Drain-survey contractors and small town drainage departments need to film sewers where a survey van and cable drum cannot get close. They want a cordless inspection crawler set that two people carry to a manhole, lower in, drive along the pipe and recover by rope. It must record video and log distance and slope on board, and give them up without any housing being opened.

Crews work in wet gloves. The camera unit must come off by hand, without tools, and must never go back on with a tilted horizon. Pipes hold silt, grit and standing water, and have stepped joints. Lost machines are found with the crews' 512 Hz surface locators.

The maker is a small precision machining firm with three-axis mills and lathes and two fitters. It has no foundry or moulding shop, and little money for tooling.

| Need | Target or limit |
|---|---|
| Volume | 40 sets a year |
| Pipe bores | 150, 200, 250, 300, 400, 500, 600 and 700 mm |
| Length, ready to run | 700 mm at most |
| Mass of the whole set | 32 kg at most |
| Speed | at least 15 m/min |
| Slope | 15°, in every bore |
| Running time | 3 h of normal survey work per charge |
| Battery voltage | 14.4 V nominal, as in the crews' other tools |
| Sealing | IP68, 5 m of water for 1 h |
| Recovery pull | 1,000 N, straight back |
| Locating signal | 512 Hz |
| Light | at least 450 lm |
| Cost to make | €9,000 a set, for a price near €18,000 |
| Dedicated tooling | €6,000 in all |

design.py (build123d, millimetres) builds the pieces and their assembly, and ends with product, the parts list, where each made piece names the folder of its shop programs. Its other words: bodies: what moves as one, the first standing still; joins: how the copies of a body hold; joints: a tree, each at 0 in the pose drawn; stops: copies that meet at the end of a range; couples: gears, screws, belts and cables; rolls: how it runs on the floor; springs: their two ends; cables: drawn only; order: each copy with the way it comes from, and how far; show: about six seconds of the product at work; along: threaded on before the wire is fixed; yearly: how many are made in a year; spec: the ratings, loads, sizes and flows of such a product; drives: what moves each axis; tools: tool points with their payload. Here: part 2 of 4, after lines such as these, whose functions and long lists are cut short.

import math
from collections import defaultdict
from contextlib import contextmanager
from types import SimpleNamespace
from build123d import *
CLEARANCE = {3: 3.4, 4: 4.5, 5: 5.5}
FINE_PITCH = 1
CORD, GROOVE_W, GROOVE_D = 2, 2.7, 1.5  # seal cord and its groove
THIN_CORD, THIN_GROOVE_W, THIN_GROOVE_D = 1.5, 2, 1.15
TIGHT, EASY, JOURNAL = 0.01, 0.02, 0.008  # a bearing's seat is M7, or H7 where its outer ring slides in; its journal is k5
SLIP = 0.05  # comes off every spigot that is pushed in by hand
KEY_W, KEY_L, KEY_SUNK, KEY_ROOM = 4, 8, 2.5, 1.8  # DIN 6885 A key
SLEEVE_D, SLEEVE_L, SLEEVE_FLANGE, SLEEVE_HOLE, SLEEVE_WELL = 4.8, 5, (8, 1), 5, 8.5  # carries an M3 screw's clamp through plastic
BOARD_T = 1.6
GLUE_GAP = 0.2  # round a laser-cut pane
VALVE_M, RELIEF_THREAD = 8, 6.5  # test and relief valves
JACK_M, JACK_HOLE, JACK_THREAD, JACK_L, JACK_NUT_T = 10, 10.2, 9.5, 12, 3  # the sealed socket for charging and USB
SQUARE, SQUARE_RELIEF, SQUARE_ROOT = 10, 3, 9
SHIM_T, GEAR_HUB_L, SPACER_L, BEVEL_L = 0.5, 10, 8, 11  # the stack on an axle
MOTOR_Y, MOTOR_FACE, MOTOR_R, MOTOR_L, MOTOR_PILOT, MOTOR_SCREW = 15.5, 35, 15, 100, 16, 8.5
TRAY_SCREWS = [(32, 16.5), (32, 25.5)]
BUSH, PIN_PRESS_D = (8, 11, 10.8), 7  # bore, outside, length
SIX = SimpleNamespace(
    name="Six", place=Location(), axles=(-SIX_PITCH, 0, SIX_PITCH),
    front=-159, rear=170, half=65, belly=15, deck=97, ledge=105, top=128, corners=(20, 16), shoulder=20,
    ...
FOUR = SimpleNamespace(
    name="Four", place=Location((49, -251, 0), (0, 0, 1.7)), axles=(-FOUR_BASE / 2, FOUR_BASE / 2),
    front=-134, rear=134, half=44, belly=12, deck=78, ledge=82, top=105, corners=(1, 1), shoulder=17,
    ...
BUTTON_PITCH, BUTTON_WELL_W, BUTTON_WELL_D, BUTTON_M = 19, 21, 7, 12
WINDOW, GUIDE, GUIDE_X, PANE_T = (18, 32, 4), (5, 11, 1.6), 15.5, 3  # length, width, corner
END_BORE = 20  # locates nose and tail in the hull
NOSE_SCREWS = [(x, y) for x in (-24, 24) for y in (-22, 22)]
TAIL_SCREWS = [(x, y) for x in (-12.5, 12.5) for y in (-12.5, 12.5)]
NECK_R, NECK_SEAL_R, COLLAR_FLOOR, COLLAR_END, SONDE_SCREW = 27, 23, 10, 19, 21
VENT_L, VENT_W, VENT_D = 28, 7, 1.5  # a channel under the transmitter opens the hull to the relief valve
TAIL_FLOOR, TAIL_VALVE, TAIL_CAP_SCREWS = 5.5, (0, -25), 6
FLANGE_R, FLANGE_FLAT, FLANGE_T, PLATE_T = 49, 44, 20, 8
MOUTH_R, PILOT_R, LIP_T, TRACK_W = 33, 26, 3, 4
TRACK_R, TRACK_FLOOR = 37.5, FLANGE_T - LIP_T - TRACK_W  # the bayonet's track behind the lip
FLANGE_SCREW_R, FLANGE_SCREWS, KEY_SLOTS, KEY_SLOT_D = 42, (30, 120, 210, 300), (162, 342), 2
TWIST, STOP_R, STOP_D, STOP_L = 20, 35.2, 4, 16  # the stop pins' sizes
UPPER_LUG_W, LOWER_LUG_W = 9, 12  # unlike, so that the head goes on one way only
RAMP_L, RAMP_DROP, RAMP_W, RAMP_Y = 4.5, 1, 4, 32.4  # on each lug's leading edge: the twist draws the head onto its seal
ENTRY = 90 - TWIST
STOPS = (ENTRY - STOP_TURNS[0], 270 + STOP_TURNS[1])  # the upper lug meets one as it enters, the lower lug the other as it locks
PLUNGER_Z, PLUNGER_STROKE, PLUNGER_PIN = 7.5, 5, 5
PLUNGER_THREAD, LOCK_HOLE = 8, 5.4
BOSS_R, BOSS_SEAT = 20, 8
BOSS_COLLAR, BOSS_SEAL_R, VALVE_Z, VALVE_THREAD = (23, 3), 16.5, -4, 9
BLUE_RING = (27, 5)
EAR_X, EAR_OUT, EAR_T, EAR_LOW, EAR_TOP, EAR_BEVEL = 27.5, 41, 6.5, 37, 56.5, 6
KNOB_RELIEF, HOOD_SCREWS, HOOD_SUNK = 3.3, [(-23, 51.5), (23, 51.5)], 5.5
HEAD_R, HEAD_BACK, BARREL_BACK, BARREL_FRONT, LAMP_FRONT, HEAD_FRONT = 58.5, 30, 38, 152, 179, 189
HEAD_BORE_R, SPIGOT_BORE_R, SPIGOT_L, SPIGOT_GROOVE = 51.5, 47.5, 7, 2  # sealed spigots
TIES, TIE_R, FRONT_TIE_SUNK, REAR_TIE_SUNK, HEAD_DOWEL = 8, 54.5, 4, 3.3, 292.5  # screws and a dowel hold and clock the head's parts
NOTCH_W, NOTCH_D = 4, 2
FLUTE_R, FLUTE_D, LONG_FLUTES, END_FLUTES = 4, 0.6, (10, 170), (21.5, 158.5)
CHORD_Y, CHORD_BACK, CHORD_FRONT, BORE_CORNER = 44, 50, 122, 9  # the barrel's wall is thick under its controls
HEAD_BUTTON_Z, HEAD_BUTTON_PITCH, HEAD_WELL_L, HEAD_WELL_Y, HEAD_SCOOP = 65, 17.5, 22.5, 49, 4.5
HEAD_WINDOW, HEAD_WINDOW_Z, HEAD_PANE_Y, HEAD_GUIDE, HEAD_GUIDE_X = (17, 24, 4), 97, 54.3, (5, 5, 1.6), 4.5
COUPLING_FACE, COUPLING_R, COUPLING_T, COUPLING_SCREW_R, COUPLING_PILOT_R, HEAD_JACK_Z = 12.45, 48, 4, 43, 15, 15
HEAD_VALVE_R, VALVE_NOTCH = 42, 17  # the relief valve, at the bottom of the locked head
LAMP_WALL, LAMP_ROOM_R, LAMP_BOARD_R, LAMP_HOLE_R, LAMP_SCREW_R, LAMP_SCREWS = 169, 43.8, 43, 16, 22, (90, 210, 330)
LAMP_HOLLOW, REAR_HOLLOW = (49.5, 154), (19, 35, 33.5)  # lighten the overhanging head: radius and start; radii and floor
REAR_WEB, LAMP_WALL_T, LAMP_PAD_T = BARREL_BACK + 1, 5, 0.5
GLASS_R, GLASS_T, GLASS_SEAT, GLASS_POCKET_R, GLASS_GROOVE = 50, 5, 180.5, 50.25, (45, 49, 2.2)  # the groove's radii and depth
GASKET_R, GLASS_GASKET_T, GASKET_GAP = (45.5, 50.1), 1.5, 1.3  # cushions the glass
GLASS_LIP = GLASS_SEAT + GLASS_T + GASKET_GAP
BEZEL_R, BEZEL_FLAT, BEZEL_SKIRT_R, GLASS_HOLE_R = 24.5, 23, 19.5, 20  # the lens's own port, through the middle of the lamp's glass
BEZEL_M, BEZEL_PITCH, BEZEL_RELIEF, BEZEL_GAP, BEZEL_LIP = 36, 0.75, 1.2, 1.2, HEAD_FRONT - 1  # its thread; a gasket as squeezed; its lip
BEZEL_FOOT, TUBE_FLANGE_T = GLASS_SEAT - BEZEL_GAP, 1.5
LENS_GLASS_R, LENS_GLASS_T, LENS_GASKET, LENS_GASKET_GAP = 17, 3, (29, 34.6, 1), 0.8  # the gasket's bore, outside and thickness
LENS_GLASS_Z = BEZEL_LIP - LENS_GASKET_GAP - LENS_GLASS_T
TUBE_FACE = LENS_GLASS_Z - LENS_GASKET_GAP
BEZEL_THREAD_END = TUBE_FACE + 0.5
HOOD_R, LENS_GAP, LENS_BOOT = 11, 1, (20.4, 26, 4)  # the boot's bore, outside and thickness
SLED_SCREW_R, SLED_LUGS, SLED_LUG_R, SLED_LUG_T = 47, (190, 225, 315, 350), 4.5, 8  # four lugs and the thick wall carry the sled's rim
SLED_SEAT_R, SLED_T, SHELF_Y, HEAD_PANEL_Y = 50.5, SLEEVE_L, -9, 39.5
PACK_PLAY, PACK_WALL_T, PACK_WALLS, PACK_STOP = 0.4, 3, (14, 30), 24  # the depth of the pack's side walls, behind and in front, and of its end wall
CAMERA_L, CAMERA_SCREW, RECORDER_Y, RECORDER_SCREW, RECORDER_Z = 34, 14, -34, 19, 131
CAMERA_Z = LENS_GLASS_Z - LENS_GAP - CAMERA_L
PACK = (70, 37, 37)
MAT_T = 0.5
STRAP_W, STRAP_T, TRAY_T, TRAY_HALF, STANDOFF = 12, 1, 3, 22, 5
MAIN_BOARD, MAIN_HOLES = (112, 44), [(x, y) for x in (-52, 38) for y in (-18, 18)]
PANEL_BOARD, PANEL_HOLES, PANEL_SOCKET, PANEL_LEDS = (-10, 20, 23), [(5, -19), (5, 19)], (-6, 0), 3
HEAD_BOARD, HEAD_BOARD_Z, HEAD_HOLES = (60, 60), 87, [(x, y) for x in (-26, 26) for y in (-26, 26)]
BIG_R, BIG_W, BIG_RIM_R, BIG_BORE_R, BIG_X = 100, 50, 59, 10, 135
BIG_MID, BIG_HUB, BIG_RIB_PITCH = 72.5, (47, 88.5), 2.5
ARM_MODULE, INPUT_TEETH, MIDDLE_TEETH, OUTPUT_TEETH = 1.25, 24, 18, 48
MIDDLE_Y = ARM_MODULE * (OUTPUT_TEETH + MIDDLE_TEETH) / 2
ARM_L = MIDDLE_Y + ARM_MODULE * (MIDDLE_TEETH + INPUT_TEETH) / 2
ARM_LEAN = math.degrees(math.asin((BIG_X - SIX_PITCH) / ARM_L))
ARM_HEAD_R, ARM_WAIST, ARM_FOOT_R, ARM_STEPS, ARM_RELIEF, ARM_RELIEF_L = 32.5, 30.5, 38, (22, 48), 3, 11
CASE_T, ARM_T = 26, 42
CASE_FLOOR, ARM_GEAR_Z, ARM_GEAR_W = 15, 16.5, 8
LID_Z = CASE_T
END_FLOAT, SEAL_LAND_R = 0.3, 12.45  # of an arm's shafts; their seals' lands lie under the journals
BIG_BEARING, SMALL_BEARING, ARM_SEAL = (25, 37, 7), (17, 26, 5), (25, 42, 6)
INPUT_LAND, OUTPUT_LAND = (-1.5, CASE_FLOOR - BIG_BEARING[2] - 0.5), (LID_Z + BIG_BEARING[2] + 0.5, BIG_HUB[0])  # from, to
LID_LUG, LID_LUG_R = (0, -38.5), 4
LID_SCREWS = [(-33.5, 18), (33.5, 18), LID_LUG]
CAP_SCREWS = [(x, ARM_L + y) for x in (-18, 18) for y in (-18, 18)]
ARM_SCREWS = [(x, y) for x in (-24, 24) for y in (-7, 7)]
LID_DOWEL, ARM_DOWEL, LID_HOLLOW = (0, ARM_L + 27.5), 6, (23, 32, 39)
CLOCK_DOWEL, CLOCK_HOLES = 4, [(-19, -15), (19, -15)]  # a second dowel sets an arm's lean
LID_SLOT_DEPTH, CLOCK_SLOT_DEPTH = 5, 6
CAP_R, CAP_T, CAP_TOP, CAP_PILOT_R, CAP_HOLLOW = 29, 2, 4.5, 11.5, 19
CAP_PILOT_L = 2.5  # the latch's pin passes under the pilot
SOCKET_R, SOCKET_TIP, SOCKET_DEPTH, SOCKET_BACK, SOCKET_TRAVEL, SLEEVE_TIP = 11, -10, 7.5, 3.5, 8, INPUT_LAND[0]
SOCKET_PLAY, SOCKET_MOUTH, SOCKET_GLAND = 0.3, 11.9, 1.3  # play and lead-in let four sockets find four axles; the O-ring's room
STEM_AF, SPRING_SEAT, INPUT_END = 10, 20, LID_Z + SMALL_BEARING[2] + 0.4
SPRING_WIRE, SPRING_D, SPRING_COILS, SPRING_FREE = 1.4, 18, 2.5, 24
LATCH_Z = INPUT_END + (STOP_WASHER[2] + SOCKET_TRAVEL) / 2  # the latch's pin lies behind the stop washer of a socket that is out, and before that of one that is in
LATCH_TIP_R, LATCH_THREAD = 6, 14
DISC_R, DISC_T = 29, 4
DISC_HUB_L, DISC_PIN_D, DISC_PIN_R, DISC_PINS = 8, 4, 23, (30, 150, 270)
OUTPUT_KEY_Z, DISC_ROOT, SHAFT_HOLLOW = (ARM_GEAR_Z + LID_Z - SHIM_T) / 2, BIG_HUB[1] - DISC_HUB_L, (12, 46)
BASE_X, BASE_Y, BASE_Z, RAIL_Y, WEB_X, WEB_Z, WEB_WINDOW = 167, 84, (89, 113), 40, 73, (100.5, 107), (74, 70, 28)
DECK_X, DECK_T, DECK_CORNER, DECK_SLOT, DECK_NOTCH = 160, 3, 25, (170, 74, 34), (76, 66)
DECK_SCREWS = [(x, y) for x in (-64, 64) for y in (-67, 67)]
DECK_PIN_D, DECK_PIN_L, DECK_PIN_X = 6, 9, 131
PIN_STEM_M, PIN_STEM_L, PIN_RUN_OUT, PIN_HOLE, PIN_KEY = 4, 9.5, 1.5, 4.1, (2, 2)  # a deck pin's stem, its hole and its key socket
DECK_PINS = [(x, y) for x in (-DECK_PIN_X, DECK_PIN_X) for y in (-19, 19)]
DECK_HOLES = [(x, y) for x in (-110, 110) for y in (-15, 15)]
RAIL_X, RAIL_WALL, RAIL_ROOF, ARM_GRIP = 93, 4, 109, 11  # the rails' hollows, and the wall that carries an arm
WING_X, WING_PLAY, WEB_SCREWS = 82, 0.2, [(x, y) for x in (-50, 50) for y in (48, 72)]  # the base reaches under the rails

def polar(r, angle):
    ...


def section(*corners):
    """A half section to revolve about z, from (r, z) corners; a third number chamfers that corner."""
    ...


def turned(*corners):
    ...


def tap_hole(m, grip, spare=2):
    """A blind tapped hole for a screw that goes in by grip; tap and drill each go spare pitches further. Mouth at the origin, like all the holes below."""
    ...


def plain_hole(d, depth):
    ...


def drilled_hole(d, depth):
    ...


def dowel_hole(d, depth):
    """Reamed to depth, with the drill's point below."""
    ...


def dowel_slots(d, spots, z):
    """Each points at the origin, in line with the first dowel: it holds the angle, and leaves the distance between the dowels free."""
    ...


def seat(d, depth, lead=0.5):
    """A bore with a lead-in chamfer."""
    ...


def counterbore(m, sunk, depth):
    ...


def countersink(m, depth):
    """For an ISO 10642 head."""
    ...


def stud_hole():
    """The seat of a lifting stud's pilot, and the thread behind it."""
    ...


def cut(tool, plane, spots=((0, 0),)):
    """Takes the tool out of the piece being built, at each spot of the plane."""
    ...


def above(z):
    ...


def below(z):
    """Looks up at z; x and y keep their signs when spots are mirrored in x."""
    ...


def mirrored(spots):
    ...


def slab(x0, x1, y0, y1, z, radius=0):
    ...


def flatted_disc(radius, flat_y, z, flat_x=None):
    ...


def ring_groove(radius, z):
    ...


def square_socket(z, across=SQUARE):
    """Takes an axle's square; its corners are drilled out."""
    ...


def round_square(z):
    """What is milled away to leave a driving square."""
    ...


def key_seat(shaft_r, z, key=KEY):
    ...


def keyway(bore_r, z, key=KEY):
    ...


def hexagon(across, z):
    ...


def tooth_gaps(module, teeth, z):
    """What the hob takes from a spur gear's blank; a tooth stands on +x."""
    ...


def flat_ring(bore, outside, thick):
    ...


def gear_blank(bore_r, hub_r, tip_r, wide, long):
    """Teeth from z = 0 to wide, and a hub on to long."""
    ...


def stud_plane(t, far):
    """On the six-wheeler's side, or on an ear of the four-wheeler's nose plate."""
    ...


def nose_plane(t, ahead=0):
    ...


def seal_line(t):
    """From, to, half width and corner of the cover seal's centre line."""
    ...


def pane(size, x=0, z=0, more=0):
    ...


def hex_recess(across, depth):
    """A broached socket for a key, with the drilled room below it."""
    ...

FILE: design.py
# ---------------------------------------------------------------- nose
def make_nose_flange():
    with BuildPart() as flange:
        revolve(section((PILOT_R, 0), (FLANGE_R, 0), (FLANGE_R, FLANGE_T), (MOUTH_R, FLANGE_T, 0.8), (MOUTH_R, FLANGE_T - LIP_T), (TRACK_R, FLANGE_T - LIP_T),
                        (TRACK_R, TRACK_FLOOR), (PILOT_R, TRACK_FLOOR, 0.8)), Axis.Z)
        extrude(slab(-FLANGE_FLAT, FLANGE_FLAT, -FLANGE_FLAT, FLANGE_FLAT, 0), FLANGE_T, mode=Mode.INTERSECT)
        for a, wide in ((ENTRY, UPPER_LUG_W), (ENTRY + 180, LOWER_LUG_W)):  # the lugs' way in
            extrude(slab(PILOT_R + 2, TRACK_R + 1, -wide / 2 - 0.5, wide / 2 + 0.5, FLANGE_T, 1.6).rotate(Axis.Z, a), -LIP_T, mode=Mode.SUBTRACT)
        for a in KEY_SLOTS:
            extrude(slab(PILOT_R + 2, FLANGE_SCREW_R + 1, -2.5, 2.5, FLANGE_T, 2.4).rotate(Axis.Z, a), -KEY_SLOT_D, mode=Mode.SUBTRACT)
        cut(counterbore(3, 6, FLANGE_T), above(FLANGE_T), [polar(FLANGE_SCREW_R, a) for a in FLANGE_SCREWS])
        cut(plain_hole(STOP_D, TRACK_FLOOR), above(TRACK_FLOOR), [polar(STOP_R, a) for a in STOPS])
        top = Plane(origin=(0, FLANGE_FLAT, PLUNGER_Z), z_dir=(0, 1, 0))
        cut(tap_hole(8, PLUNGER_THREAD), top)
        cut(plain_hole(PLUNGER_PIN + 0.1, FLANGE_FLAT - PILOT_R + 2), top)
    return flange.part


def cut_nose_holes():
    cut(seat(2 * BOSS_R, PLATE_T), above(0))
    cut(plain_hole(2 * BOSS_COLLAR[0] + 0.4, BOSS_COLLAR[1]), below(-PLATE_T))
    cut(counterbore(4, 4.1, PLATE_T), above(0), NOSE_SCREWS)
    cut(plain_hole(3, PLATE_T), above(0), [polar(FLANGE_SCREW_R, a) for a in FLANGE_SCREWS])


def make_six_nose_plate():
    with BuildPart() as plate:
        extrude(flatted_disc(FLANGE_R, FLANGE_FLAT, 0, FLANGE_FLAT), -PLATE_T)
        cut_nose_holes()
    return plate.part


def make_four_nose_plate():
    """The flange's outline, with a bridge on top that is narrow enough to keep the lifting studs clear of a 150 pipe."""
    w, half = FLANGE_FLAT, [(EAR_OUT, EAR_LOW), (EAR_OUT, EAR_TOP - EAR_BEVEL), (EAR_OUT - EAR_BEVEL, EAR_TOP)]
    bridge = half + mirrored(half[::-1])
    with BuildPart() as plate:
        with BuildSketch() as face:
            Polygon(*bridge, align=None)
            add(flatted_disc(FLANGE_R, w, 0, w))
            fillet([v for v in face.vertices() if abs(v.Y - EAR_LOW) < 0.01 and abs(v.X) < EAR_OUT - 1], 2.3)
        extrude(amount=-PLATE_T)
        with BuildSketch():  # two ears over the flange's shoulders carry the lifting studs
            Polygon(*bridge, align=None)
            Circle(FLANGE_R + 0.3, mode=Mode.SUBTRACT)
            Rectangle(2 * EAR_X, 4 * w, mode=Mode.SUBTRACT)
        extrude(amount=EAR_T)
        extrude(slab(-EAR_X, EAR_X, w, EAR_TOP + 8, 0, 3.5), -KNOB_RELIEF, mode=Mode.SUBTRACT)  # clears the lock knob
        cut_nose_holes()
        cut(counterbore(4, HOOD_SUNK, PLATE_T), above(0), HOOD_SCREWS)
        for far in (False, True):
            cut(stud_hole(), Plane(nose_plane(FOUR, PLATE_T).location.inverse() * stud_plane(FOUR, far).location))
    return plate.part


def make_nose_boss():
    """Carries the blue seal and the test valve, and centres the nose on the hull."""
    back, (collar_r, collar_t), neck, spigot = -PLATE_T, BOSS_COLLAR, BLUE_RING[0] / 2 + 0.3, END_BORE / 2 - SLIP / 2
    body = BOSS_R - SLIP / 2
    with BuildPart() as boss:
        revolve(section((4, VALVE_Z - VALVE_THREAD), (spigot, VALVE_Z - VALVE_THREAD, 0.5), (spigot, back), (collar_r, back),
                        (collar_r, back + collar_t), (body, back + collar_t), (body, BOSS_SEAT, 0.5), (neck, BOSS_SEAT), (neck, BOSS_SEAT + 3, 0.3),
                        (11.5, BOSS_SEAT + 3, 0.3), (11.5, VALVE_Z), (4, VALVE_Z)), Axis.Z)
    return boss.part


# ---------------------------------------------------------------- tail (z runs rearward from the hull)
def cap_screws(t):
    """Evenly round the O-ring, and close to it."""
    return [polar(t.tail_flat, 360 * k / TAIL_CAP_SCREWS) for k in range(TAIL_CAP_SCREWS)]


def tail_room_r(t):
    return t.tail_flat - 9


def tail_collar(t):
    with BuildPart() as collar:
        extrude(flatted_disc(t.tail_r, t.tail_flat, t.neck), COLLAR_END - t.neck)
        revolve(section((0, -3), (END_BORE / 2 - SLIP / 2, -3, 0.5), (END_BORE / 2 - SLIP / 2, 0), (NECK_R, 0), (NECK_R, t.neck), (0, t.neck)), Axis.Z)
        extrude(ring_groove(NECK_SEAL_R, 0), GROOVE_D, mode=Mode.SUBTRACT)
        extrude(ring_groove(tail_room_r(t) + 4, COLLAR_END), -GROOVE_D, mode=Mode.SUBTRACT)
        cut(seat(2 * tail_room_r(t), COLLAR_END - COLLAR_FLOOR), above(COLLAR_END))  # room for the locating transmitter
        cut(plain_hole(12, COLLAR_FLOOR + 3), above(COLLAR_FLOOR))
        with BuildSketch(above(COLLAR_FLOOR)):
            SlotOverall(VENT_L, VENT_W, rotation=90)
        extrude(amount=-VENT_D, mode=Mode.SUBTRACT)
        cut(plain_hole(CLEARANCE[4], COLLAR_FLOOR), above(COLLAR_FLOOR), TAIL_SCREWS)
        cut(tap_hole(3, 4), above(COLLAR_FLOOR), [(-SONDE_SCREW, 0), (SONDE_SCREW, 0)])
        cut(tap_hole(3, 6), above(COLLAR_END), cap_screws(t))
    return collar.part


def tail_cap(t):
    """Plastic, so that the locating signal gets out."""
    lip = tail_room_r(t) - 0.1
    with BuildPart() as cap:
        extrude(flatted_disc(t.tail_r, t.tail_flat, 0), t.cap_l)
        chamfer(cap.edges().group_by(Axis.Z)[-1], 1)
        revolve(section((0, -2), (lip, -2, 0.5), (lip, 0), (0, 0)), Axis.Z)
        cut(plain_hole(2 * tail_room_r(t) - 6, t.cap_l + 2 - TAIL_FLOOR), below(-2))
        cut(plain_hole(VALVE_M, TAIL_FLOOR), above(t.cap_l), [TAIL_VALVE])
        cut(plain_hole(SLEEVE_WELL, t.cap_l - SLEEVE_L), above(t.cap_l), cap_screws(t))
        cut(plain_hole(SLEEVE_HOLE, SLEEVE_L), above(SLEEVE_L), cap_screws(t))
    return cap.part


def make_screw_sleeve():
    """Stands on the metal at z = 0 and takes the screw's clamp; its flange holds a tail cap or the head's sled."""
    bore, flange_r, top = 1.6, SLEEVE_FLANGE[0] / 2, SLEEVE_L + SLEEVE_FLANGE[1]
    with BuildPart() as sleeve:
        revolve(section((bore, 0), (SLEEVE_D / 2, 0, 0.1), (SLEEVE_D / 2, SLEEVE_L), (flange_r, SLEEVE_L), (flange_r, top), (bore, top, 0.2)), Axis.Z)
    return sleeve.part


def make_six_tail_collar():
    return tail_collar(SIX)


def make_four_tail_collar():
    return tail_collar(FOUR)


def make_six_tail_cap():
    return tail_cap(SIX)


def make_four_tail_cap():
    return tail_cap(FOUR)


# ---------------------------------------------------------------- trays
def tray_screws(t):
    return [(s * (t.axles[0] + x), s * (y - MOTOR_Y)) for s in (1, -1) for x, y in TRAY_SCREWS]


def pack_ends(t):
    return t.straps[0] - PACK[0] / 2, t.straps[-1] + PACK[0] / 2


def tray(t):
    """Carries the main board and the pack above the motors; z = 0 is its underside."""
    pack_from, pack_to = pack_ends(t)
    start, end = t.board_x - MAIN_BOARD[0] / 2 + 1, pack_to + 2.5
    posts = [(t.board_x + x, y) for x, y in MAIN_HOLES]
    with BuildPart() as part:
        extrude(slab(start, end, -TRAY_HALF, TRAY_HALF, 0, 6), TRAY_T)
        extrude(slab(pack_from - 2, pack_to + 2, -PACK[1] / 2 - 2.3, PACK[1] / 2 + 2.3, TRAY_T, 2), 5)
        extrude(slab(pack_from - 0.3, pack_to + 0.3, -PACK[1] / 2 - 0.3, PACK[1] / 2 + 0.3, TRAY_T), 5, mode=Mode.SUBTRACT)
        for x in t.straps:
            extrude(slab(x - STRAP_W / 2 - 0.5, x + STRAP_W / 2 + 0.5, -TRAY_HALF, TRAY_HALF, 0), STRAP_T, mode=Mode.SUBTRACT)
            for s in (-1, 1):
                extrude(slab(x - STRAP_W / 2 - 0.5, x + STRAP_W / 2 + 0.5, s * PACK[1] / 2, s * TRAY_HALF, 0), TRAY_T + 5, mode=Mode.SUBTRACT)
        with BuildSketch(above(TRAY_T)):
            with Locations(posts):
                Circle(3)
        extrude(amount=STANDOFF)
        cut(plain_hole(2.3, TRAY_T + STANDOFF), above(TRAY_T + STANDOFF), posts)
        extrude(slab(t.slot_x - 12, t.slot_x + 12, -14, 14, 0, 4), TRAY_T, mode=Mode.SUBTRACT)  # the leads come up here
        for s in (1, -1):  # room for the bevel wheels
            x, y = s * t.axles[0], -s * (MOTOR_Y + (7 if t is SIX else -7))
            extrude(slab(x - 11, x + 11, y - 4.5, y + 4.5, 0), TRAY_T / 2, mode=Mode.SUBTRACT)
        cut(countersink(3, TRAY_T), above(TRAY_T), tray_screws(t))
        cut(plain_hole(7.4, 5), above(TRAY_T + 5), tray_screws(t))
    return part.part


def make_pack_mat():
    """Keeps the tray's screws off the pack."""
    with BuildPart() as mat:
        extrude(pane((*PACK[:2], 3)), MAT_T)
    return mat.part


def make_six_tray():
    return tray(SIX)


def make_four_tray():
    return tray(FOUR)


# ---------------------------------------------------------------- boards
def bare_board(outline, holes, thick=BOARD_T):
    with BuildPart() as board:
        extrude(outline, thick)
        cut(plain_hole(3.2, thick), above(thick), holes)
    return board.part


def make_main_board():
    return bare_board(pane((*MAIN_BOARD, 4)), MAIN_HOLES)


def make_head_board():
    return bare_board(pane((*HEAD_BOARD, 4)), HEAD_HOLES)


def make_panel_board():
    start, end, half = PANEL_BOARD
    return bare_board(slab(start, end, -half, half, 0, 4), PANEL_HOLES)


def lamp_ring(thick):
    with BuildSketch() as outline:
        Circle(LAMP_BOARD_R)
        Circle(LAMP_HOLE_R, mode=Mode.SUBTRACT)
    return bare_board(outline.sketch, [polar(LAMP_SCREW_R, a) for a in LAMP_SCREWS], thick)


def make_lamp_board():
    return lamp_ring(BOARD_T)


def make_lamp_pad():
    """Passes the lamp's heat to the housing, and keeps the board's copper off it."""
    return lamp_ring(LAMP_PAD_T)


# ---------------------------------------------------------------- head
def spigot(face, way):
    """Corners of a sealed spigot that runs from the shoulder at face into the barrel."""
    land, groove, end = HEAD_BORE_R - 2 * SLIP, HEAD_BORE_R - GROOVE_D, SPIGOT_GROOVE + GROOVE_W
    return [(r, face + way * z, *c) for r, z, *c in ((land, 0), (land, SPIGOT_GROOVE), (groove, SPIGOT_GROOVE), (groove, end), (land, end), (land, SPIGOT_L, 0.6), (SPIGOT_BORE_R, SPIGOT_L))]


def tie_spots():
    return [polar(TIE_R, 360 * k / TIES) for k in range(TIES)]


def coupling_screws(turn=0):
    return [polar(COUPLING_SCREW_R, 60 * k + turn) for k in range(6)]


def camera_screws(turn=0):
    return [polar(CAMERA_SCREW * math.sqrt(2), 45 + 90 * k + turn) for k in range(4)]


def sled_screws():
    """One in the barrel's thick wall, then those in its lugs."""
    return [polar(SLED_SCREW_R, a) for a in (90, *SLED_LUGS)]


def head_pack_x():
    """The pack's middle along the sled's shelf."""
    return CHORD_FRONT - PACK_PLAY - PACK[0] / 2 - HEAD_BOARD_Z


def flute_spots(angles):
    return [polar(HEAD_R + FLUTE_R - FLUTE_D, a) for a in angles]


def cut_flutes(angles):
    """Shallow grips along the head's sides."""
    cut(plain_hole(2 * FLUTE_R, HEAD_FRONT - HEAD_BACK), above(HEAD_FRONT), flute_spots(angles))


def head_top(y, z):
    """Looks down on the head's controls; x points forward."""
    return Plane(origin=(0, y, z), x_dir=(0, 0, 1), z_dir=(0, 1, 0))


def barrel_bore(radius, z, lugs=()):
    with BuildSketch(above(z)) as bore:
        Circle(radius)
        with Locations((0, CHORD_Y)):
            Rectangle(4 * HEAD_R, 4 * HEAD_R, align=(Align.CENTER, Align.MAX), mode=Mode.INTERSECT)
        for spot in lugs:
            with Locations(spot):
                Circle(SLED_LUG_R, mode=Mode.SUBTRACT)
        fillet([v for v in bore.vertices() if Vector(v).length > radius - 0.01 and abs(v.Y) > 0.01], BORE_CORNER)
    return bore.sketch

def make_head_barrel():
    well = HEAD_WELL_L / 2
    with BuildPart() as barrel:
        revolve(section((HEAD_R, BARREL_BACK, 0.3), (HEAD_R, BARREL_FRONT, 0.3), (HEAD_BORE_R, BARREL_FRONT, 0.6), (HEAD_BORE_R, CHORD_FRONT), (CHORD_Y - 1, CHORD_FRONT),
                        (CHORD_Y - 1, CHORD_BACK), (HEAD_BORE_R, CHORD_BACK), (HEAD_BORE_R, BARREL_BACK, 0.6)), Axis.Z)
        extrude(barrel_bore(HEAD_BORE_R - 0.2, CHORD_BACK), CHORD_FRONT - SLED_LUG_T - CHORD_BACK, mode=Mode.SUBTRACT)
        extrude(barrel_bore(SLED_SEAT_R, CHORD_FRONT, sled_screws()[1:]), -SLED_LUG_T, mode=Mode.SUBTRACT)
        with BuildSketch(Plane(origin=(0, 0, HEAD_BUTTON_Z), x_dir=(0, 0, 1), z_dir=(-1, 0, 0))):  # the buttons' well, with its two scoops
            half = [(well, HEAD_WELL_Y), (well, HEAD_R - HEAD_SCOOP), (well + HEAD_SCOOP + 1, HEAD_R + 1)]
            Polygon(*half, *[(-x, y) for x, y in half[::-1]], align=None)
        extrude(amount=HEAD_R, both=True, mode=Mode.SUBTRACT)
        cut(plain_hole(BUTTON_M, 12), head_top(HEAD_WELL_Y, HEAD_BUTTON_Z), [(0, k * HEAD_BUTTON_PITCH) for k in (-1, 0, 1)])
        panes = head_top(HEAD_PANE_Y, HEAD_WINDOW_Z)
        extrude(panes.location * pane(HEAD_WINDOW), 6, mode=Mode.SUBTRACT)
        extrude(panes.location * pane(HEAD_WINDOW, more=-1.5), CHORD_Y - HEAD_PANE_Y, mode=Mode.SUBTRACT)
        for s in (-1, 1):
            extrude(panes.location * Pos(0, s * HEAD_GUIDE_X) * pane(HEAD_GUIDE, GUIDE_X), 6, mode=Mode.SUBTRACT)
            cut(plain_hole(3, HEAD_PANE_Y - CHORD_Y), panes, [(GUIDE_X, s * (HEAD_GUIDE_X - 0.5))])
        cut(tap_hole(3, 6), above(CHORD_FRONT), sled_screws()[:1])
        cut(plain_hole(3, SLED_LUG_T), above(CHORD_FRONT), sled_screws()[1:])
        for face in (above(BARREL_FRONT), below(BARREL_BACK)):
            cut(tap_hole(3, 7.5), face, tie_spots())
        cut(dowel_hole(3, 5), below(BARREL_BACK), mirrored([polar(TIE_R, HEAD_DOWEL)]))
        cut_flutes(LONG_FLUTES)
    return barrel.part


def make_head_rear_cap():
    web, thick, (inner, outer, floor) = REAR_WEB, BARREL_BACK - HEAD_BACK, REAR_HOLLOW
    with BuildPart() as cap:
        revolve(section((COUPLING_PILOT_R, HEAD_BACK, 0.8), (HEAD_R, HEAD_BACK, 0.8), (HEAD_R, BARREL_BACK), *spigot(BARREL_BACK, 1), (SPIGOT_BORE_R, web), (COUPLING_PILOT_R, web)), Axis.Z)
        revolve(section((inner, floor), (outer, floor), (outer, web), (inner, web)), Axis.Z, mode=Mode.SUBTRACT)
        cut(tap_hole(3, 4), below(HEAD_BACK), mirrored(coupling_screws(-TWIST)))
        cut(counterbore(3, REAR_TIE_SUNK, thick), below(HEAD_BACK), tie_spots())
        cut(plain_hole(3, thick), above(BARREL_BACK), [polar(TIE_R, HEAD_DOWEL)])
        cut(plain_hole(VALVE_M, web - HEAD_BACK), above(web), [polar(HEAD_VALVE_R, 270 - TWIST)])
        cut_flutes(LONG_FLUTES + END_FLUTES)
    return cap.part


def lug_ramps():
    """For each lug: the plane of its ramp's root, with x toward the leading edge and y forward, and both ends of the cut that forms it."""
    along = Vector(RAMP_L, -RAMP_DROP).normalized()
    for s, wide in ((1, UPPER_LUG_W), (-1, LOWER_LUG_W)):
        start = Vector(wide / 2 - RAMP_L, 0) + Vector(-along.Y, along.X) * RAMP_W / 2
        yield Plane(origin=(0, s * RAMP_Y, FLANGE_T - LIP_T), x_dir=(-s, 0, 0), z_dir=(0, s, 0)), start - along, start + along * (RAMP_L + 1.5)


def make_head_coupling():
    """Lies as it is when locked, with its lugs above and below."""
    tube, hub, lug_r, pilot = PILOT_R - SLIP, MOUTH_R - 0.1, TRACK_R - 0.5, COUPLING_PILOT_R - SLIP / 2
    shoulder, lug_top, flange, groove = TRACK_FLOOR + 0.2, FLANGE_T - LIP_T, HEAD_BACK - COUPLING_T, COUPLING_PILOT_R - THIN_GROOVE_D
    with BuildPart() as coupling:
        revolve(section((BOSS_R + 0.5, 2, 0.8), (tube, 2, 0.8), (tube, shoulder), (lug_r, shoulder), (lug_r, lug_top), (hub, lug_top), (hub, flange), (COUPLING_R, flange, 0.5),
                        (COUPLING_R, HEAD_BACK), (pilot, HEAD_BACK), (pilot, HEAD_BACK + 2), (groove, HEAD_BACK + 2), (groove, HEAD_BACK + 4), (pilot, HEAD_BACK + 4),
                        (pilot, HEAD_BACK + 6, 0.5), (11, HEAD_BACK + 6), (11, HEAD_JACK_Z + 5), (JACK_HOLE / 2, HEAD_JACK_Z + 5), (JACK_HOLE / 2, HEAD_JACK_Z), (8, HEAD_JACK_Z), (8, COUPLING_FACE),
                        (BOSS_R + 0.5, COUPLING_FACE)), Axis.Z)
        with BuildSketch(above(shoulder)):  # two lugs are left of the ring
            Circle(lug_r + 1)
            Circle(hub, mode=Mode.SUBTRACT)
            Rectangle(UPPER_LUG_W, 2 * lug_r, align=(Align.CENTER, Align.MIN), mode=Mode.SUBTRACT)
            Rectangle(LOWER_LUG_W, 2 * lug_r, align=(Align.CENTER, Align.MAX), mode=Mode.SUBTRACT)
        extrude(amount=lug_top - shoulder, mode=Mode.SUBTRACT)
        for plane, start, end in lug_ramps():
            with BuildSketch(plane):
                SlotCenterPoint((start + end) / 2, end, RAMP_W)
            extrude(amount=TRACK_R - RAMP_Y, mode=Mode.SUBTRACT)
        extrude(slab(-VALVE_NOTCH / 2, VALVE_NOTCH / 2, -2 * COUPLING_R, VALVE_NOTCH / 2 - HEAD_VALVE_R, flange, VALVE_NOTCH / 2 - 0.5), COUPLING_T, mode=Mode.SUBTRACT)
        cut(plain_hole(LOCK_HOLE, 8), Plane(origin=(0, PILOT_R, PLUNGER_Z), z_dir=(0, 1, 0)))
        cut(plain_hole(CLEARANCE[3], COUPLING_T), above(HEAD_BACK), coupling_screws())
    return coupling.part


def make_lamp_housing():
    """The glass lies on its metal seat, over an O-ring; the seat's rim centres the front ring."""
    pilot, back, (inner, outer, deep) = GLASS_POCKET_R - SLIP / 2, LAMP_WALL - LAMP_WALL_T, GLASS_GROOVE
    with BuildPart() as housing:
        revolve(section(*spigot(BARREL_FRONT, -1)[::-1], (HEAD_R, BARREL_FRONT), (HEAD_R, LAMP_FRONT, 0.3), (pilot, LAMP_FRONT), (pilot, GLASS_SEAT, 0.3), (LAMP_ROOM_R, GLASS_SEAT),
                        (LAMP_ROOM_R, LAMP_WALL), (LAMP_HOLE_R, LAMP_WALL), (LAMP_HOLE_R, back), (LAMP_HOLLOW[0], back), LAMP_HOLLOW, (SPIGOT_BORE_R, LAMP_HOLLOW[1])), Axis.Z)
        revolve(section((inner, GLASS_SEAT - deep), (outer, GLASS_SEAT - deep), (outer, GLASS_SEAT), (inner, GLASS_SEAT)), Axis.Z, mode=Mode.SUBTRACT)
        cut(plain_hole(3, 5), above(LAMP_WALL), [polar(LAMP_SCREW_R, a) for a in LAMP_SCREWS])
        cut(plain_hole(CLEARANCE[3], LAMP_FRONT - BARREL_FRONT), above(LAMP_FRONT), tie_spots())
        cut_flutes(LONG_FLUTES + END_FLUTES)
    return housing.part


def make_front_ring():
    with BuildPart() as ring:
        revolve(section((GLASS_POCKET_R, LAMP_FRONT, 0.4), (HEAD_R, LAMP_FRONT), (HEAD_R, HEAD_FRONT, 1.5), (GASKET_R[0], HEAD_FRONT, 1.5), (GASKET_R[0], GLASS_LIP),
                        (GLASS_POCKET_R, GLASS_LIP)), Axis.Z)
        for k in range(TIES):  # the notches drain the screws' heads
            extrude(slab(TIE_R, HEAD_R + 1, -NOTCH_W / 2, NOTCH_W / 2, HEAD_FRONT).rotate(Axis.Z, 360 * k / TIES), -NOTCH_D, mode=Mode.SUBTRACT)
        cut(counterbore(3, FRONT_TIE_SUNK, HEAD_FRONT - LAMP_FRONT), above(HEAD_FRONT), tie_spots())
        cut_flutes(LONG_FLUTES + END_FLUTES)
    return ring.part


def make_glass_gasket():
    return flat_ring(2 * GASKET_R[0], 2 * GASKET_R[1], GLASS_GASKET_T)


def make_lens_bezel():
    """Holds the lens's own glass. Its skirt passes through the lamp's glass and shuts out the light in it; screwed home on the tube's flange, it sets the squeeze of all four gaskets."""
    under, major, core, mouth = GLASS_SEAT + GLASS_T + BEZEL_GAP, BEZEL_M / 2, (BEZEL_M - BEZEL_PITCH) / 2, LENS_GASKET[0] / 2
    relief = [(major, BEZEL_THREAD_END), (major + 0.2, BEZEL_THREAD_END), (major + 0.2, BEZEL_THREAD_END + BEZEL_RELIEF), (core, BEZEL_THREAD_END + BEZEL_RELIEF)]
    with BuildPart() as bezel:
        revolve(section((major, BEZEL_FOOT), (BEZEL_SKIRT_R, BEZEL_FOOT, 0.3), (BEZEL_SKIRT_R, under), (BEZEL_R, under), (BEZEL_R, HEAD_FRONT, 0.5), (mouth, HEAD_FRONT, 0.6),
                        (mouth, BEZEL_LIP), (core, BEZEL_LIP), *relief[::-1]), Axis.Z)
        extrude(flatted_disc(BEZEL_R + 1, BEZEL_FLAT, BEZEL_FOOT), HEAD_FRONT - BEZEL_FOOT, mode=Mode.INTERSECT)  # for a spanner
    return bezel.part


def make_lens_tube():
    """Screws into the bezel from behind the glass, and carries the boot."""
    back, major, neck, ledge = BEZEL_FOOT - TUBE_FLANGE_T, BEZEL_M / 2, BEZEL_M / 2 - 0.6, LENS_GLASS_Z - LENS_BOOT[2]
    bore, boot = HOOD_R + 0.8, LENS_BOOT[1] / 2
    with BuildPart() as tube:
        revolve(section((bore, back, 0.8), (BEZEL_R, back), (BEZEL_R, BEZEL_FOOT), (neck, BEZEL_FOOT), (neck, BEZEL_FOOT + BEZEL_RELIEF), (major, BEZEL_FOOT + BEZEL_RELIEF),
                        (major, TUBE_FACE, 0.5), (boot, TUBE_FACE, 0.4), (boot, ledge), (bore, ledge)), Axis.Z)
        extrude(flatted_disc(BEZEL_R + 1, BEZEL_FLAT, back), TUBE_FACE - back, mode=Mode.INTERSECT)  # for a spanner
    return tube.part


def make_bezel_gasket():
    return flat_ring(2 * BEZEL_SKIRT_R + 0.4, 2 * BEZEL_FLAT, GLASS_GASKET_T)


def make_lens_gasket():
    return flat_ring(*LENS_GASKET)


def make_lens_boot():
    """Black foam round the lens's hood: it keeps the lamp's light from the back of the lens's glass."""
    return flat_ring(*LENS_BOOT)


def make_head_window():
    with BuildPart() as window:
        extrude(pane(HEAD_WINDOW, more=-GLUE_GAP), PANE_T)
    return window.part


def make_head_light_guide():
    with BuildPart() as guide:
        extrude(pane(HEAD_GUIDE, more=-GLUE_GAP), PANE_T)
    return guide.part


def make_head_sled():
    """A bulkhead for camera and recorder, screwed down round its rim; a shelf for the control board, with a walled bay for the pack under it; two arms for the panel board."""
    face, shelf, arms = CHORD_FRONT + SLED_T, head_top(SHELF_Y, HEAD_BOARD_Z), head_top(HEAD_PANEL_Y - BOARD_T, HEAD_WINDOW_Z)
    reach, pack_x, bay = CHORD_FRONT - HEAD_BOARD_Z, head_pack_x(), PACK[1] / 2 + PACK_PLAY
    back = pack_x - PACK[0] / 2 - PACK_PLAY - PACK_WALL_T
    camera = camera_screws(-TWIST)  # turned back by the bayonet's twist, so that the locked head's horizon is level
    recorder = [(-RECORDER_SCREW, RECORDER_Y), (RECORDER_SCREW, RECORDER_Y)]
    with BuildPart() as sled:
        with BuildSketch(above(CHORD_FRONT)):
            Circle(HEAD_BORE_R - 0.4)
            with Locations((-34, 12), (34, 12)):
                RectangleRounded(20, 30, 6, mode=Mode.SUBTRACT)
            with Locations((0, 3)):
                RectangleRounded(18, 16, 4, mode=Mode.SUBTRACT)
        extrude(amount=SLED_T)
        cut(plain_hole(SLEEVE_HOLE, SLED_T), above(face), sled_screws())
        extrude(shelf.location * slab(back, reach, -31, 31, 0), TRAY_T)
        extrude(shelf.location * slab(back, back + PACK_WALL_T, -bay - PACK_WALL_T, bay + PACK_WALL_T, 0), -PACK_STOP)
        with BuildSketch(Plane.YZ.offset(bay), Plane.YZ.offset(-bay - PACK_WALL_T)):  # the side walls brace the shelf against the bulkhead
            Polygon((SHELF_Y, HEAD_BOARD_Z + back), (SHELF_Y, CHORD_FRONT), (SHELF_Y - PACK_WALLS[1], CHORD_FRONT), (SHELF_Y - PACK_WALLS[0], HEAD_BOARD_Z + back), align=None)
        extrude(amount=PACK_WALL_T)
        for s in (-1, 1):
            extrude(shelf.location * slab(pack_x - STRAP_W / 2 - 0.5, pack_x + STRAP_W / 2 + 0.5, s * PACK[1] / 2, s * (PACK[1] / 2 + 1.5), TRAY_T), -PACK[2], mode=Mode.SUBTRACT)
            extrude(arms.location * slab(0, CHORD_FRONT - HEAD_WINDOW_Z, s * 15.5, s * 22.5, 0), -9)
        with BuildSketch(shelf.offset(TRAY_T)):
            with Locations(HEAD_HOLES):
                Circle(3)
        extrude(amount=STANDOFF)
        cut(plain_hole(2.3, TRAY_T + STANDOFF), shelf.offset(TRAY_T + STANDOFF), HEAD_HOLES)
        cut(plain_hole(2.3, 9), arms, PANEL_HOLES)
        for spots, top in ((camera, CAMERA_Z), (recorder, RECORDER_Z)):
            with BuildSketch(above(face)):
                with Locations(spots):
                    Circle(3.2)
            extrude(amount=top - face)
            cut(plain_hole(2.3, 9), above(top), spots)
    return sled.part


# ---------------------------------------------------------------- cradle
def arm_outline(z, lug=True):
    low, high = ARM_STEPS
    with BuildSketch(above(z)) as sketch:
        with BuildLine():
            for s in (-1, 1):
                Polyline((s * ARM_FOOT_R, 0), (s * ARM_FOOT_R, low), (s * ARM_WAIST, low + 5), (s * ARM_WAIST, high - 3), (s * ARM_HEAD_R, high), (s * ARM_HEAD_R, ARM_L))
            CenterArc((0, 0), ARM_FOOT_R, 180, 180)
            CenterArc((0, ARM_L), ARM_HEAD_R, 0, 180)
        make_face()
        fillet([v for v in sketch.vertices() if abs(abs(v.X) - ARM_WAIST) < 0.01], 5.5)
        fillet([v for v in sketch.vertices() if abs(v.Y - low) < 0.01], 3.5)
        if lug:  # for the lid's lowest screw
            with Locations(LID_LUG):
                Circle(LID_LUG_R)
            fillet([v for v in sketch.vertices() if 0 < abs(v.X) < LID_LUG_R + 0.01 and -ARM_FOOT_R < v.Y < 0], 5.5)
    return sketch.sketch


def gear_room(z, more=0, blend=2):
    with BuildSketch(above(z)) as sketch:
        for y, radius in ((0, ARM_MODULE * (OUTPUT_TEETH / 2 + 1) + 1), (MIDDLE_Y, ARM_MODULE * (MIDDLE_TEETH / 2 + 1) + 1), (ARM_L, BIG_BEARING[1] / 2 + 1.5)):
            with Locations((0, y)):
                Circle(radius + more)
        fillet([v for v in sketch.vertices() if 10 < v.Y < ARM_L - 5 and abs(v.Y - MIDDLE_Y) > 0.01], blend)
    return sketch.sketch


def case_seal_area(z, more=0):
    """What lies within the lid seal's centre line, and more."""
    return gear_room(z, 2 + more, 4 - more)


def make_gear_case():
    with BuildPart() as case:
        extrude(arm_outline(ARM_RELIEF_L), CASE_T - ARM_RELIEF_L)
        extrude(offset(arm_outline(0, lug=False), -ARM_RELIEF, mode=Mode.PRIVATE), ARM_RELIEF_L)
        extrude(gear_room(CASE_FLOOR), CASE_T, mode=Mode.SUBTRACT)
        extrude(case_seal_area(CASE_T, THIN_GROOVE_W / 2) - case_seal_area(CASE_T, -THIN_GROOVE_W / 2), -THIN_GROOVE_D, mode=Mode.SUBTRACT)
        cut(seat(BIG_BEARING[1] + EASY, BIG_BEARING[2]), above(CASE_FLOOR), [(0, ARM_L)])
        cut(plain_hole(31, CASE_FLOOR), above(CASE_FLOOR), [(0, ARM_L)])
        cut(seat(ARM_SEAL[1], ARM_SEAL[2]), below(0), [(0, ARM_L)])
        cut(seat(SMALL_BEARING[1] + EASY, SMALL_BEARING[2]), above(CASE_FLOOR))
        cut(plain_hole(21, SMALL_BEARING[2] + 0.5), above(CASE_FLOOR))
        cut(dowel_hole(BUSH[0], 8), above(CASE_FLOOR), [(0, MIDDLE_Y)])
        cut(dowel_hole(3, 6), above(CASE_T), [LID_DOWEL])
        cut(tap_hole(3, 4.5), above(CASE_T), LID_SCREWS)
        cut(tap_hole(3, 7), above(CASE_T), CAP_SCREWS)
        cut(tap_hole(5, 9), below(0), ARM_SCREWS)  # one diagonal pair holds the left arm of either side, seen from outside, the other the right one
        cut(dowel_hole(ARM_DOWEL, 6.5), below(0))
        extrude(dowel_slots(CLOCK_DOWEL, CLOCK_HOLES, 0), CLOCK_SLOT_DEPTH, mode=Mode.SUBTRACT)  # likewise one for each
    return case.part


def latch_plane():
    return Plane(origin=(-ARM_HEAD_R, ARM_L, LATCH_Z), x_dir=(0, 1, 0), z_dir=(-1, 0, 0))


def make_case_lid():
    thick = ARM_T - LID_Z
    with BuildPart() as lid:
        extrude(arm_outline(LID_Z), thick)
        cut(seat(BIG_BEARING[1] + EASY, BIG_BEARING[2] + END_FLOAT), below(LID_Z))
        cut(plain_hole(31, thick), below(LID_Z))
        revolve(section((LID_HOLLOW[0], LID_Z), (LID_HOLLOW[1], LID_Z), LID_HOLLOW[1:], LID_HOLLOW[::2]), Axis.Z, mode=Mode.SUBTRACT)
        cut(seat(ARM_SEAL[1], ARM_SEAL[2]), above(ARM_T))
        cut(seat(SMALL_BEARING[1] + EASY, SMALL_BEARING[2] + END_FLOAT), below(LID_Z), [(0, ARM_L)])
        cut(plain_hole(2 * CAP_PILOT_R, thick), below(LID_Z), [(0, ARM_L)])
        cut(plain_hole(2 * CAP_PILOT_R + 4, THIN_GROOVE_D), above(ARM_T), [(0, ARM_L)])
        cut(dowel_hole(BUSH[0], 6), below(LID_Z), [(0, MIDDLE_Y)])
        extrude(dowel_slots(3, [LID_DOWEL], LID_Z), LID_SLOT_DEPTH, mode=Mode.SUBTRACT)
        cut(plain_hole(CLEARANCE[3], thick), above(ARM_T), LID_SCREWS + CAP_SCREWS)
        cut(plain_hole(8, LATCH_THREAD + 2 * FINE_PITCH), latch_plane())
        cut(plain_hole(8 - FINE_PITCH, ARM_HEAD_R - LATCH_TIP_R), latch_plane())
    return lid.part


def make_end_cap():
    pilot = CAP_PILOT_R - SLIP / 2
    with BuildPart() as cap:
        revolve(section((CAP_HOLLOW / 2, -CAP_PILOT_L), (pilot, -CAP_PILOT_L, 0.5), (pilot, 0), (CAP_R, 0), (CAP_R, CAP_T, 0.4), (21, CAP_T), (19, CAP_TOP), (0, CAP_TOP),
                        (0, CAP_TOP - 1.7), (CAP_HOLLOW / 2, CAP_TOP - 1.7)), Axis.Z)
        cut(plain_hole(CLEARANCE[3], CAP_T), above(CAP_T), [(x, y - ARM_L) for x, y in CAP_SCREWS])
    return cap.part


def make_input_shaft():  # its gear is cut on it
    big, small, tip, end = (BIG_BEARING[0] + JOURNAL) / 2, (SMALL_BEARING[0] + JOURNAL) / 2, ARM_MODULE * (INPUT_TEETH / 2 + 1), ARM_GEAR_Z + ARM_GEAR_W
    land_end = INPUT_LAND[1]
    with BuildPart() as shaft:
        revolve(section((SOCKET_R, SLEEVE_TIP, 0.5), (SEAL_LAND_R, SLEEVE_TIP, 0.5), (SEAL_LAND_R, land_end), (big, land_end), (big, CASE_FLOOR), (big + 0.8, CASE_FLOOR), (big + 0.8, ARM_GEAR_Z),
                        (tip, ARM_GEAR_Z), (tip, end), (9.8, end), (9.8, LID_Z), (small, LID_Z), (small, INPUT_END, 0.5), (STEM_AF / 2, INPUT_END), (STEM_AF / 2, SPRING_SEAT), (SOCKET_R, SPRING_SEAT)), Axis.Z)
        extrude(tooth_gaps(ARM_MODULE, INPUT_TEETH, ARM_GEAR_Z), ARM_GEAR_W, mode=Mode.SUBTRACT)
        extrude(hexagon(STEM_AF, SPRING_SEAT), INPUT_END - SPRING_SEAT, mode=Mode.SUBTRACT)
    return shaft.part


def make_drive_socket():
    """Takes the square of a tractor's axle. Its latch holds it back while the tractor is lowered onto the deck's pins, and then locks it out.
    To unload, one side's latches are drawn and the tractor is slid against those sockets until they latch back; then the other side's."""
    head, groove, corner, stop = SOCKET_R - SLIP, SOCKET_R - SOCKET_GLAND, 5.6, SPRING_SEAT - SOCKET_TRAVEL
    with BuildPart() as part:
        revolve(section((0, SOCKET_TIP), (head, SOCKET_TIP, 0.8), (head, 0.5), (groove, 0.5), (groove, 0.5 + THIN_GROOVE_W), (head, 0.5 + THIN_GROOVE_W), (head, SOCKET_BACK, 0.4),
                        (7.4, SOCKET_BACK), (7.4, stop, 0.4), (corner, stop), (corner, INPUT_END, 0.4), (0, INPUT_END)), Axis.Z)
        extrude(slab(-corner - 1, corner + 1, -corner - 1, corner + 1, stop) - hexagon(STEM_AF - 2 * SLIP, stop), INPUT_END, mode=Mode.SUBTRACT)
        extrude(square_socket(SOCKET_TIP, SQUARE + SOCKET_PLAY), SOCKET_DEPTH, mode=Mode.SUBTRACT)
        cut(turned((0, 0), (SOCKET_MOUTH / 2, 0), (0, -SOCKET_MOUTH / 2)), below(SOCKET_TIP))
        cut(tap_hole(5, 9), above(INPUT_END))
    return part.part


def make_socket_spring():
    with BuildPart() as spring:
        with BuildSketch():
            Circle(SPRING_D / 2)
            Circle(SPRING_D / 2 - SPRING_WIRE, mode=Mode.SUBTRACT)
        extrude(amount=SPRING_SEAT - SOCKET_BACK)
    return spring.part


def make_middle_gear():
    tip = ARM_MODULE * (MIDDLE_TEETH / 2 + 1)
    with BuildPart() as gear:
        revolve(section((BUSH[1] / 2, 0, 0.3), (tip, 0), (tip, ARM_GEAR_W), (BUSH[1] / 2, ARM_GEAR_W, 0.3)), Axis.Z)
        extrude(tooth_gaps(ARM_MODULE, MIDDLE_TEETH, 0), ARM_GEAR_W, mode=Mode.SUBTRACT)
    return gear.part


def make_output_gear():
    bore, long = (BIG_BEARING[0] + 2 * EASY) / 2, LID_Z - SHIM_T - ARM_GEAR_Z
    with BuildPart() as gear:
        revolve(gear_blank(bore, 17, ARM_MODULE * (OUTPUT_TEETH / 2 + 1), ARM_GEAR_W, long), Axis.Z)
        extrude(tooth_gaps(ARM_MODULE, OUTPUT_TEETH, 0), ARM_GEAR_W, mode=Mode.SUBTRACT)
        extrude(keyway(bore, 0), long, mode=Mode.SUBTRACT)
        cut(plain_hole(8, ARM_GEAR_W), above(ARM_GEAR_W), [polar(22, 36 * k) for k in range(10)])
    return gear.part


def make_output_shim():
    return flat_ring(BIG_BEARING[0] + 0.3, 28.3, SHIM_T)


def make_wheel_shaft():
    big, small, wheel, start = (BIG_BEARING[0] + JOURNAL) / 2, (SMALL_BEARING[0] + JOURNAL) / 2, BIG_BORE_R - SLIP / 2, CASE_FLOOR - SMALL_BEARING[2]
    root, tip = DISC_ROOT, BIG_HUB[1] - 2
    with BuildPart() as shaft:
        revolve(section((0, start), (small, start, 0.5), (small, CASE_FLOOR), (9.8, CASE_FLOOR), (9.8, CASE_FLOOR + 0.4), (big + 1.5, CASE_FLOOR + 0.4), (big + 1.5, ARM_GEAR_Z),
                        (big, ARM_GEAR_Z), (big, OUTPUT_LAND[0]), (SEAL_LAND_R, OUTPUT_LAND[0]), (SEAL_LAND_R, BIG_HUB[0], 0.8), (wheel, BIG_HUB[0]),
                        (wheel, root, 0.8), (6.6, root), (6.6, tip, 1), (0, tip)), Axis.Z)
        extrude(round_square(root), tip - root, mode=Mode.SUBTRACT)
        extrude(key_seat(BIG_BEARING[0] / 2, OUTPUT_KEY_Z), KEY_W, mode=Mode.SUBTRACT)
        cut(tap_hole(5, 10), above(tip))
        cut(drilled_hole(*SHAFT_HOLLOW), below(start))
    return shaft.part


def make_wheel_disc():
    """Seats on the shaft's shoulder, holds a large wheel and drives it by three pins; z = 0 is the face that bears on it."""
    hub = BIG_BORE_R - SLIP / 2
    with BuildPart() as disc:
        revolve(section((0, -DISC_HUB_L), (hub, -DISC_HUB_L, 0.5), (hub, 0), (DISC_R, 0), (DISC_R, DISC_T, 0.6), (0, DISC_T)), Axis.Z)
        extrude(square_socket(-DISC_HUB_L), DISC_HUB_L - 1, mode=Mode.SUBTRACT)
        cut(countersink(5, DISC_T + 1), above(DISC_T))
        pin = turned((0, 0), (0, -DISC_HUB_L), (DISC_PIN_D / 2, -DISC_HUB_L, 0.5), (DISC_PIN_D / 2, 0))
        add([Pos(*polar(DISC_PIN_R, a)) * pin for a in DISC_PINS])
    return disc.part


def arm_place(end, side):
    """An arm's frame in the cradle: end and side are -1 or 1."""
    upright = Plane(origin=(end * BIG_X, side * BASE_Y, BIG_R), x_dir=(-side, 0, 0), z_dir=(0, side, 0))
    return upright.location * Rot(0, 0, -end * side * ARM_LEAN)


def arm_screws(end, side):
    """The pair of an arm's holes that lies closer to level."""
    return [(x, y) for x, y in ARM_SCREWS if x * y * end * side > 0]


def clock_dowel(end, side):
    """Of an arm's two clocking slots, the one that lies on the rail."""
    return [(x, y) for x, y in CLOCK_HOLES if x * y * end * side > 0]


def make_cradle_base():
    """Ties the two rails together; its wings lie in their hollows."""
    wing = BASE_Y - RAIL_WALL - SLIP / 2
    with BuildPart() as base:
        with BuildSketch(above(WEB_Z[0])) as outline:
            Rectangle(2 * WEB_X, 2 * RAIL_Y)
            with GridLocations(0, RAIL_Y + wing, 1, 2):
                Rectangle(2 * WING_X - WING_PLAY, wing - RAIL_Y)
            fillet([v for v in outline.vertices() if abs(abs(v.X) - WEB_X) < 0.01], 8.5)
            chamfer([v for v in outline.vertices() if abs(abs(v.Y) - wing) < 0.01], 2)
            RectangleRounded(*WEB_WINDOW, mode=Mode.SUBTRACT)
        extrude(amount=WEB_Z[1] - WEB_Z[0])
        cut(plain_hole(CLEARANCE[4], WEB_Z[1] - WEB_Z[0]), above(WEB_Z[1]), [(x, s * y) for x, y in WEB_SCREWS for s in (-1, 1)])
    return base.part

def make_cradle_rail():
    """The far one; the near one is the same, turned half round. It is hollow from below, and open at its ends, where the arms' screws go in."""
    (bottom, top), lip = BASE_Z, WEB_WINDOW[1] / 2
    half = [(WEB_X, lip), (WEB_X, RAIL_Y), (BASE_X, RAIL_Y), (BASE_X, BASE_Y)]
    with BuildPart() as rail:
        with BuildSketch(above(bottom)) as outline:
            Polygon(*half, *mirrored(half[::-1]), align=None)
            fillet([v for v in outline.vertices() if abs(v.Y - RAIL_Y) < 0.01 and abs(v.X) > BASE_X - 1], 6)
            fillet([v for v in outline.vertices() if abs(v.Y - RAIL_Y) < 0.01 and abs(v.X) < WEB_X + 1], 4.5)
        extrude(amount=top - bottom)
        extrude(slab(-WING_X, WING_X, 0, RAIL_Y + RAIL_WALL, bottom), WEB_Z[1] - bottom, mode=Mode.SUBTRACT)
        extrude(slab(-RAIL_X, RAIL_X, RAIL_Y + RAIL_WALL, BASE_Y - RAIL_WALL, bottom, 7), WEB_Z[1] - bottom, mode=Mode.SUBTRACT)
        for end in (-1, 1):
            extrude(slab(end * (RAIL_X + RAIL_WALL), end * (BASE_X + 10), 0, BASE_Y - ARM_GRIP, bottom, 7), RAIL_ROOF - bottom, mode=Mode.SUBTRACT)
            cut(plain_hole(CLEARANCE[5], ARM_GRIP), Plane(arm_place(end, 1)), arm_screws(end, 1))
            cut(plain_hole(ARM_DOWEL, ARM_GRIP), Plane(arm_place(end, 1)))
            cut(plain_hole(CLOCK_DOWEL, ARM_GRIP), Plane(arm_place(end, 1)), clock_dowel(end, 1))
        cut(plain_hole(4, top - WEB_Z[1]), above(top), [(x, y) for x, y in DECK_SCREWS + WEB_SCREWS if y > 0])
    return rail.part


def make_cradle_deck():
    with BuildPart() as deck:
        with BuildSketch() as outline:
            Rectangle(2 * DECK_X, 2 * BASE_Y - 1)
            chamfer(outline.vertices(), DECK_CORNER)
            RectangleRounded(*DECK_SLOT, mode=Mode.SUBTRACT)
            with Locations((0, -BASE_Y), (0, BASE_Y)):
                RectangleRounded(DECK_NOTCH[0], 2 * (BASE_Y - DECK_NOTCH[1]), 8, mode=Mode.SUBTRACT)
            with Locations(DECK_HOLES):
                Circle(3.5, mode=Mode.SUBTRACT)
        extrude(amount=DECK_T)
        cut(plain_hole(PIN_HOLE, DECK_T), above(DECK_T), DECK_PINS)
        cut(countersink(4, DECK_T), above(DECK_T), DECK_SCREWS)
    return deck.part


def make_deck_pin():
    """Carries the six-wheeler, and stands on its shoulder, at z = 0. Its stem points down through the deck, and a key holds it while its nut is tightened."""
    with BuildPart() as pin:
        revolve(section((0, -DECK_PIN_L), (DECK_PIN_D / 2, -DECK_PIN_L, 0.5), (DECK_PIN_D / 2, 0), (PIN_STEM_M / 2, 0), (PIN_STEM_M / 2, PIN_STEM_L, 0.4), (0, PIN_STEM_L)), Axis.Z)
        cut(hex_recess(*PIN_KEY), above(PIN_STEM_L))
    return pin.part


# ---------------------------------------------------------------- bought parts, to their catalogue sizes
def screw(standard, m, long):
    shank = [(0, -long), (m / 2, -long, 0.12 * m)]
    with BuildPart() as part:
        if standard == "ISO4762":
            r = {3: 2.75, 4: 3.5, 5: 4.25}[m]
            revolve(section(*shank, (m / 2, 0), (r, 0), (r, m, 0.1 * m), (0, m)), Axis.Z)
            extrude(hexagon({3: 2.5, 4: 3, 5: 4}[m], m), -0.55 * m, mode=Mode.SUBTRACT)
        elif standard == "ISO10642":
            revolve(section(*shank, (m / 2, -0.62 * m), (1.12 * m, 0), (0, 0)), Axis.Z)
            extrude(hexagon({3: 2, 4: 2.5, 5: 3}[m], 0), -0.44 * m, mode=Mode.SUBTRACT)
        elif standard == "ISO7380":
            revolve(section(*shank, (m / 2, 0), (0.95 * m, 0), (0.95 * m, 0.08 * m), (0.72 * m, 0.36 * m), (0.42 * m, 0.55 * m), (0, 0.55 * m)), Axis.Z)
            extrude(hexagon({3: 2, 4: 2.5, 5: 3}[m], 0.55 * m), -0.35 * m, mode=Mode.SUBTRACT)
        elif standard == "ISO4026":
            revolve(section(*shank, (m / 2, 0), (0, 0)), Axis.Z)
            extrude(hexagon(m / 2, 0), -0.4 * m, mode=Mode.SUBTRACT)
        else:
            revolve(section((0, -long), (0.1 * m, -long), (m / 2, 0.8 * m - long), (m / 2, 0), (0.95 * m, 0), (0.95 * m, 0.48 * m), (0.62 * m, 0.83 * m), (0, 0.83 * m)), Axis.Z)
    return part.part


def revolved(*corners):
    with BuildPart() as part:
        revolve(section(*corners), Axis.Z)
    return part.part


def ring(bore, outside, wide):
    return revolved((bore / 2, 0), (outside / 2, 0), (outside / 2, wide), (bore / 2, wide))


def dowel(d, long):
    return revolved((0, 0), (d / 2, 0, 0.1 * d), (d / 2, long, 0.1 * d), (0, long))


def make_lock_nut():
    with BuildPart() as nut:
        extrude(hexagon(7, 0), 3.2)
        revolve(section((0, 3.2), (3.3, 3.2), (3.3, 5, 0.5), (0, 5)), Axis.Z)
        cut(plain_hole(PIN_STEM_M, 5), above(5))
    return nut.part


def bearing_ring(size, outer):
    bore, outside, wide = size
    parting = bore + 0.32 * (outside - bore)
    seat_r, race_r = (outside / 2, parting / 2 + 0.25) if outer else (bore / 2, parting / 2)
    return revolved((seat_r, 0, 0.3), (race_r, 0), (race_r, wide), (seat_r, wide, 0.3))


def lip_seal(size):
    """Its lip is drawn a little into the shaft, and its rubber rim into the bore."""
    bore, outside, wide = size[0] / 2, size[1] / 2 + 0.1, size[2]
    return revolved((bore - 0.1, 0.6), (bore + 1, 0), (bore + 1.3, wide - 1.4), (outside - 1.2, wide - 1.4), (outside - 1.2, 0), (outside, 0, 0.3), (outside, wide), (bore + 0.4, wide),
                    (bore + 0.4, 1.6))


def o_ring(bore, cord):
    with BuildPart() as part:
        Torus((bore + cord) / 2, cord / 2)
    return part.part


def laid_seal(area, cord):
    """An O-ring laid round the area's edge."""
    path = area.wires()[0]
    with BuildPart() as part:
        with BuildSketch(Plane(origin=path @ 0, z_dir=path % 0)):
            Circle(cord / 2)
        sweep(path=path)
    return part.part


def cover_seal(t):
    start, end, half, corner = seal_line(t)
    return laid_seal(slab(start, end, -half, half, 0, corner), CORD)
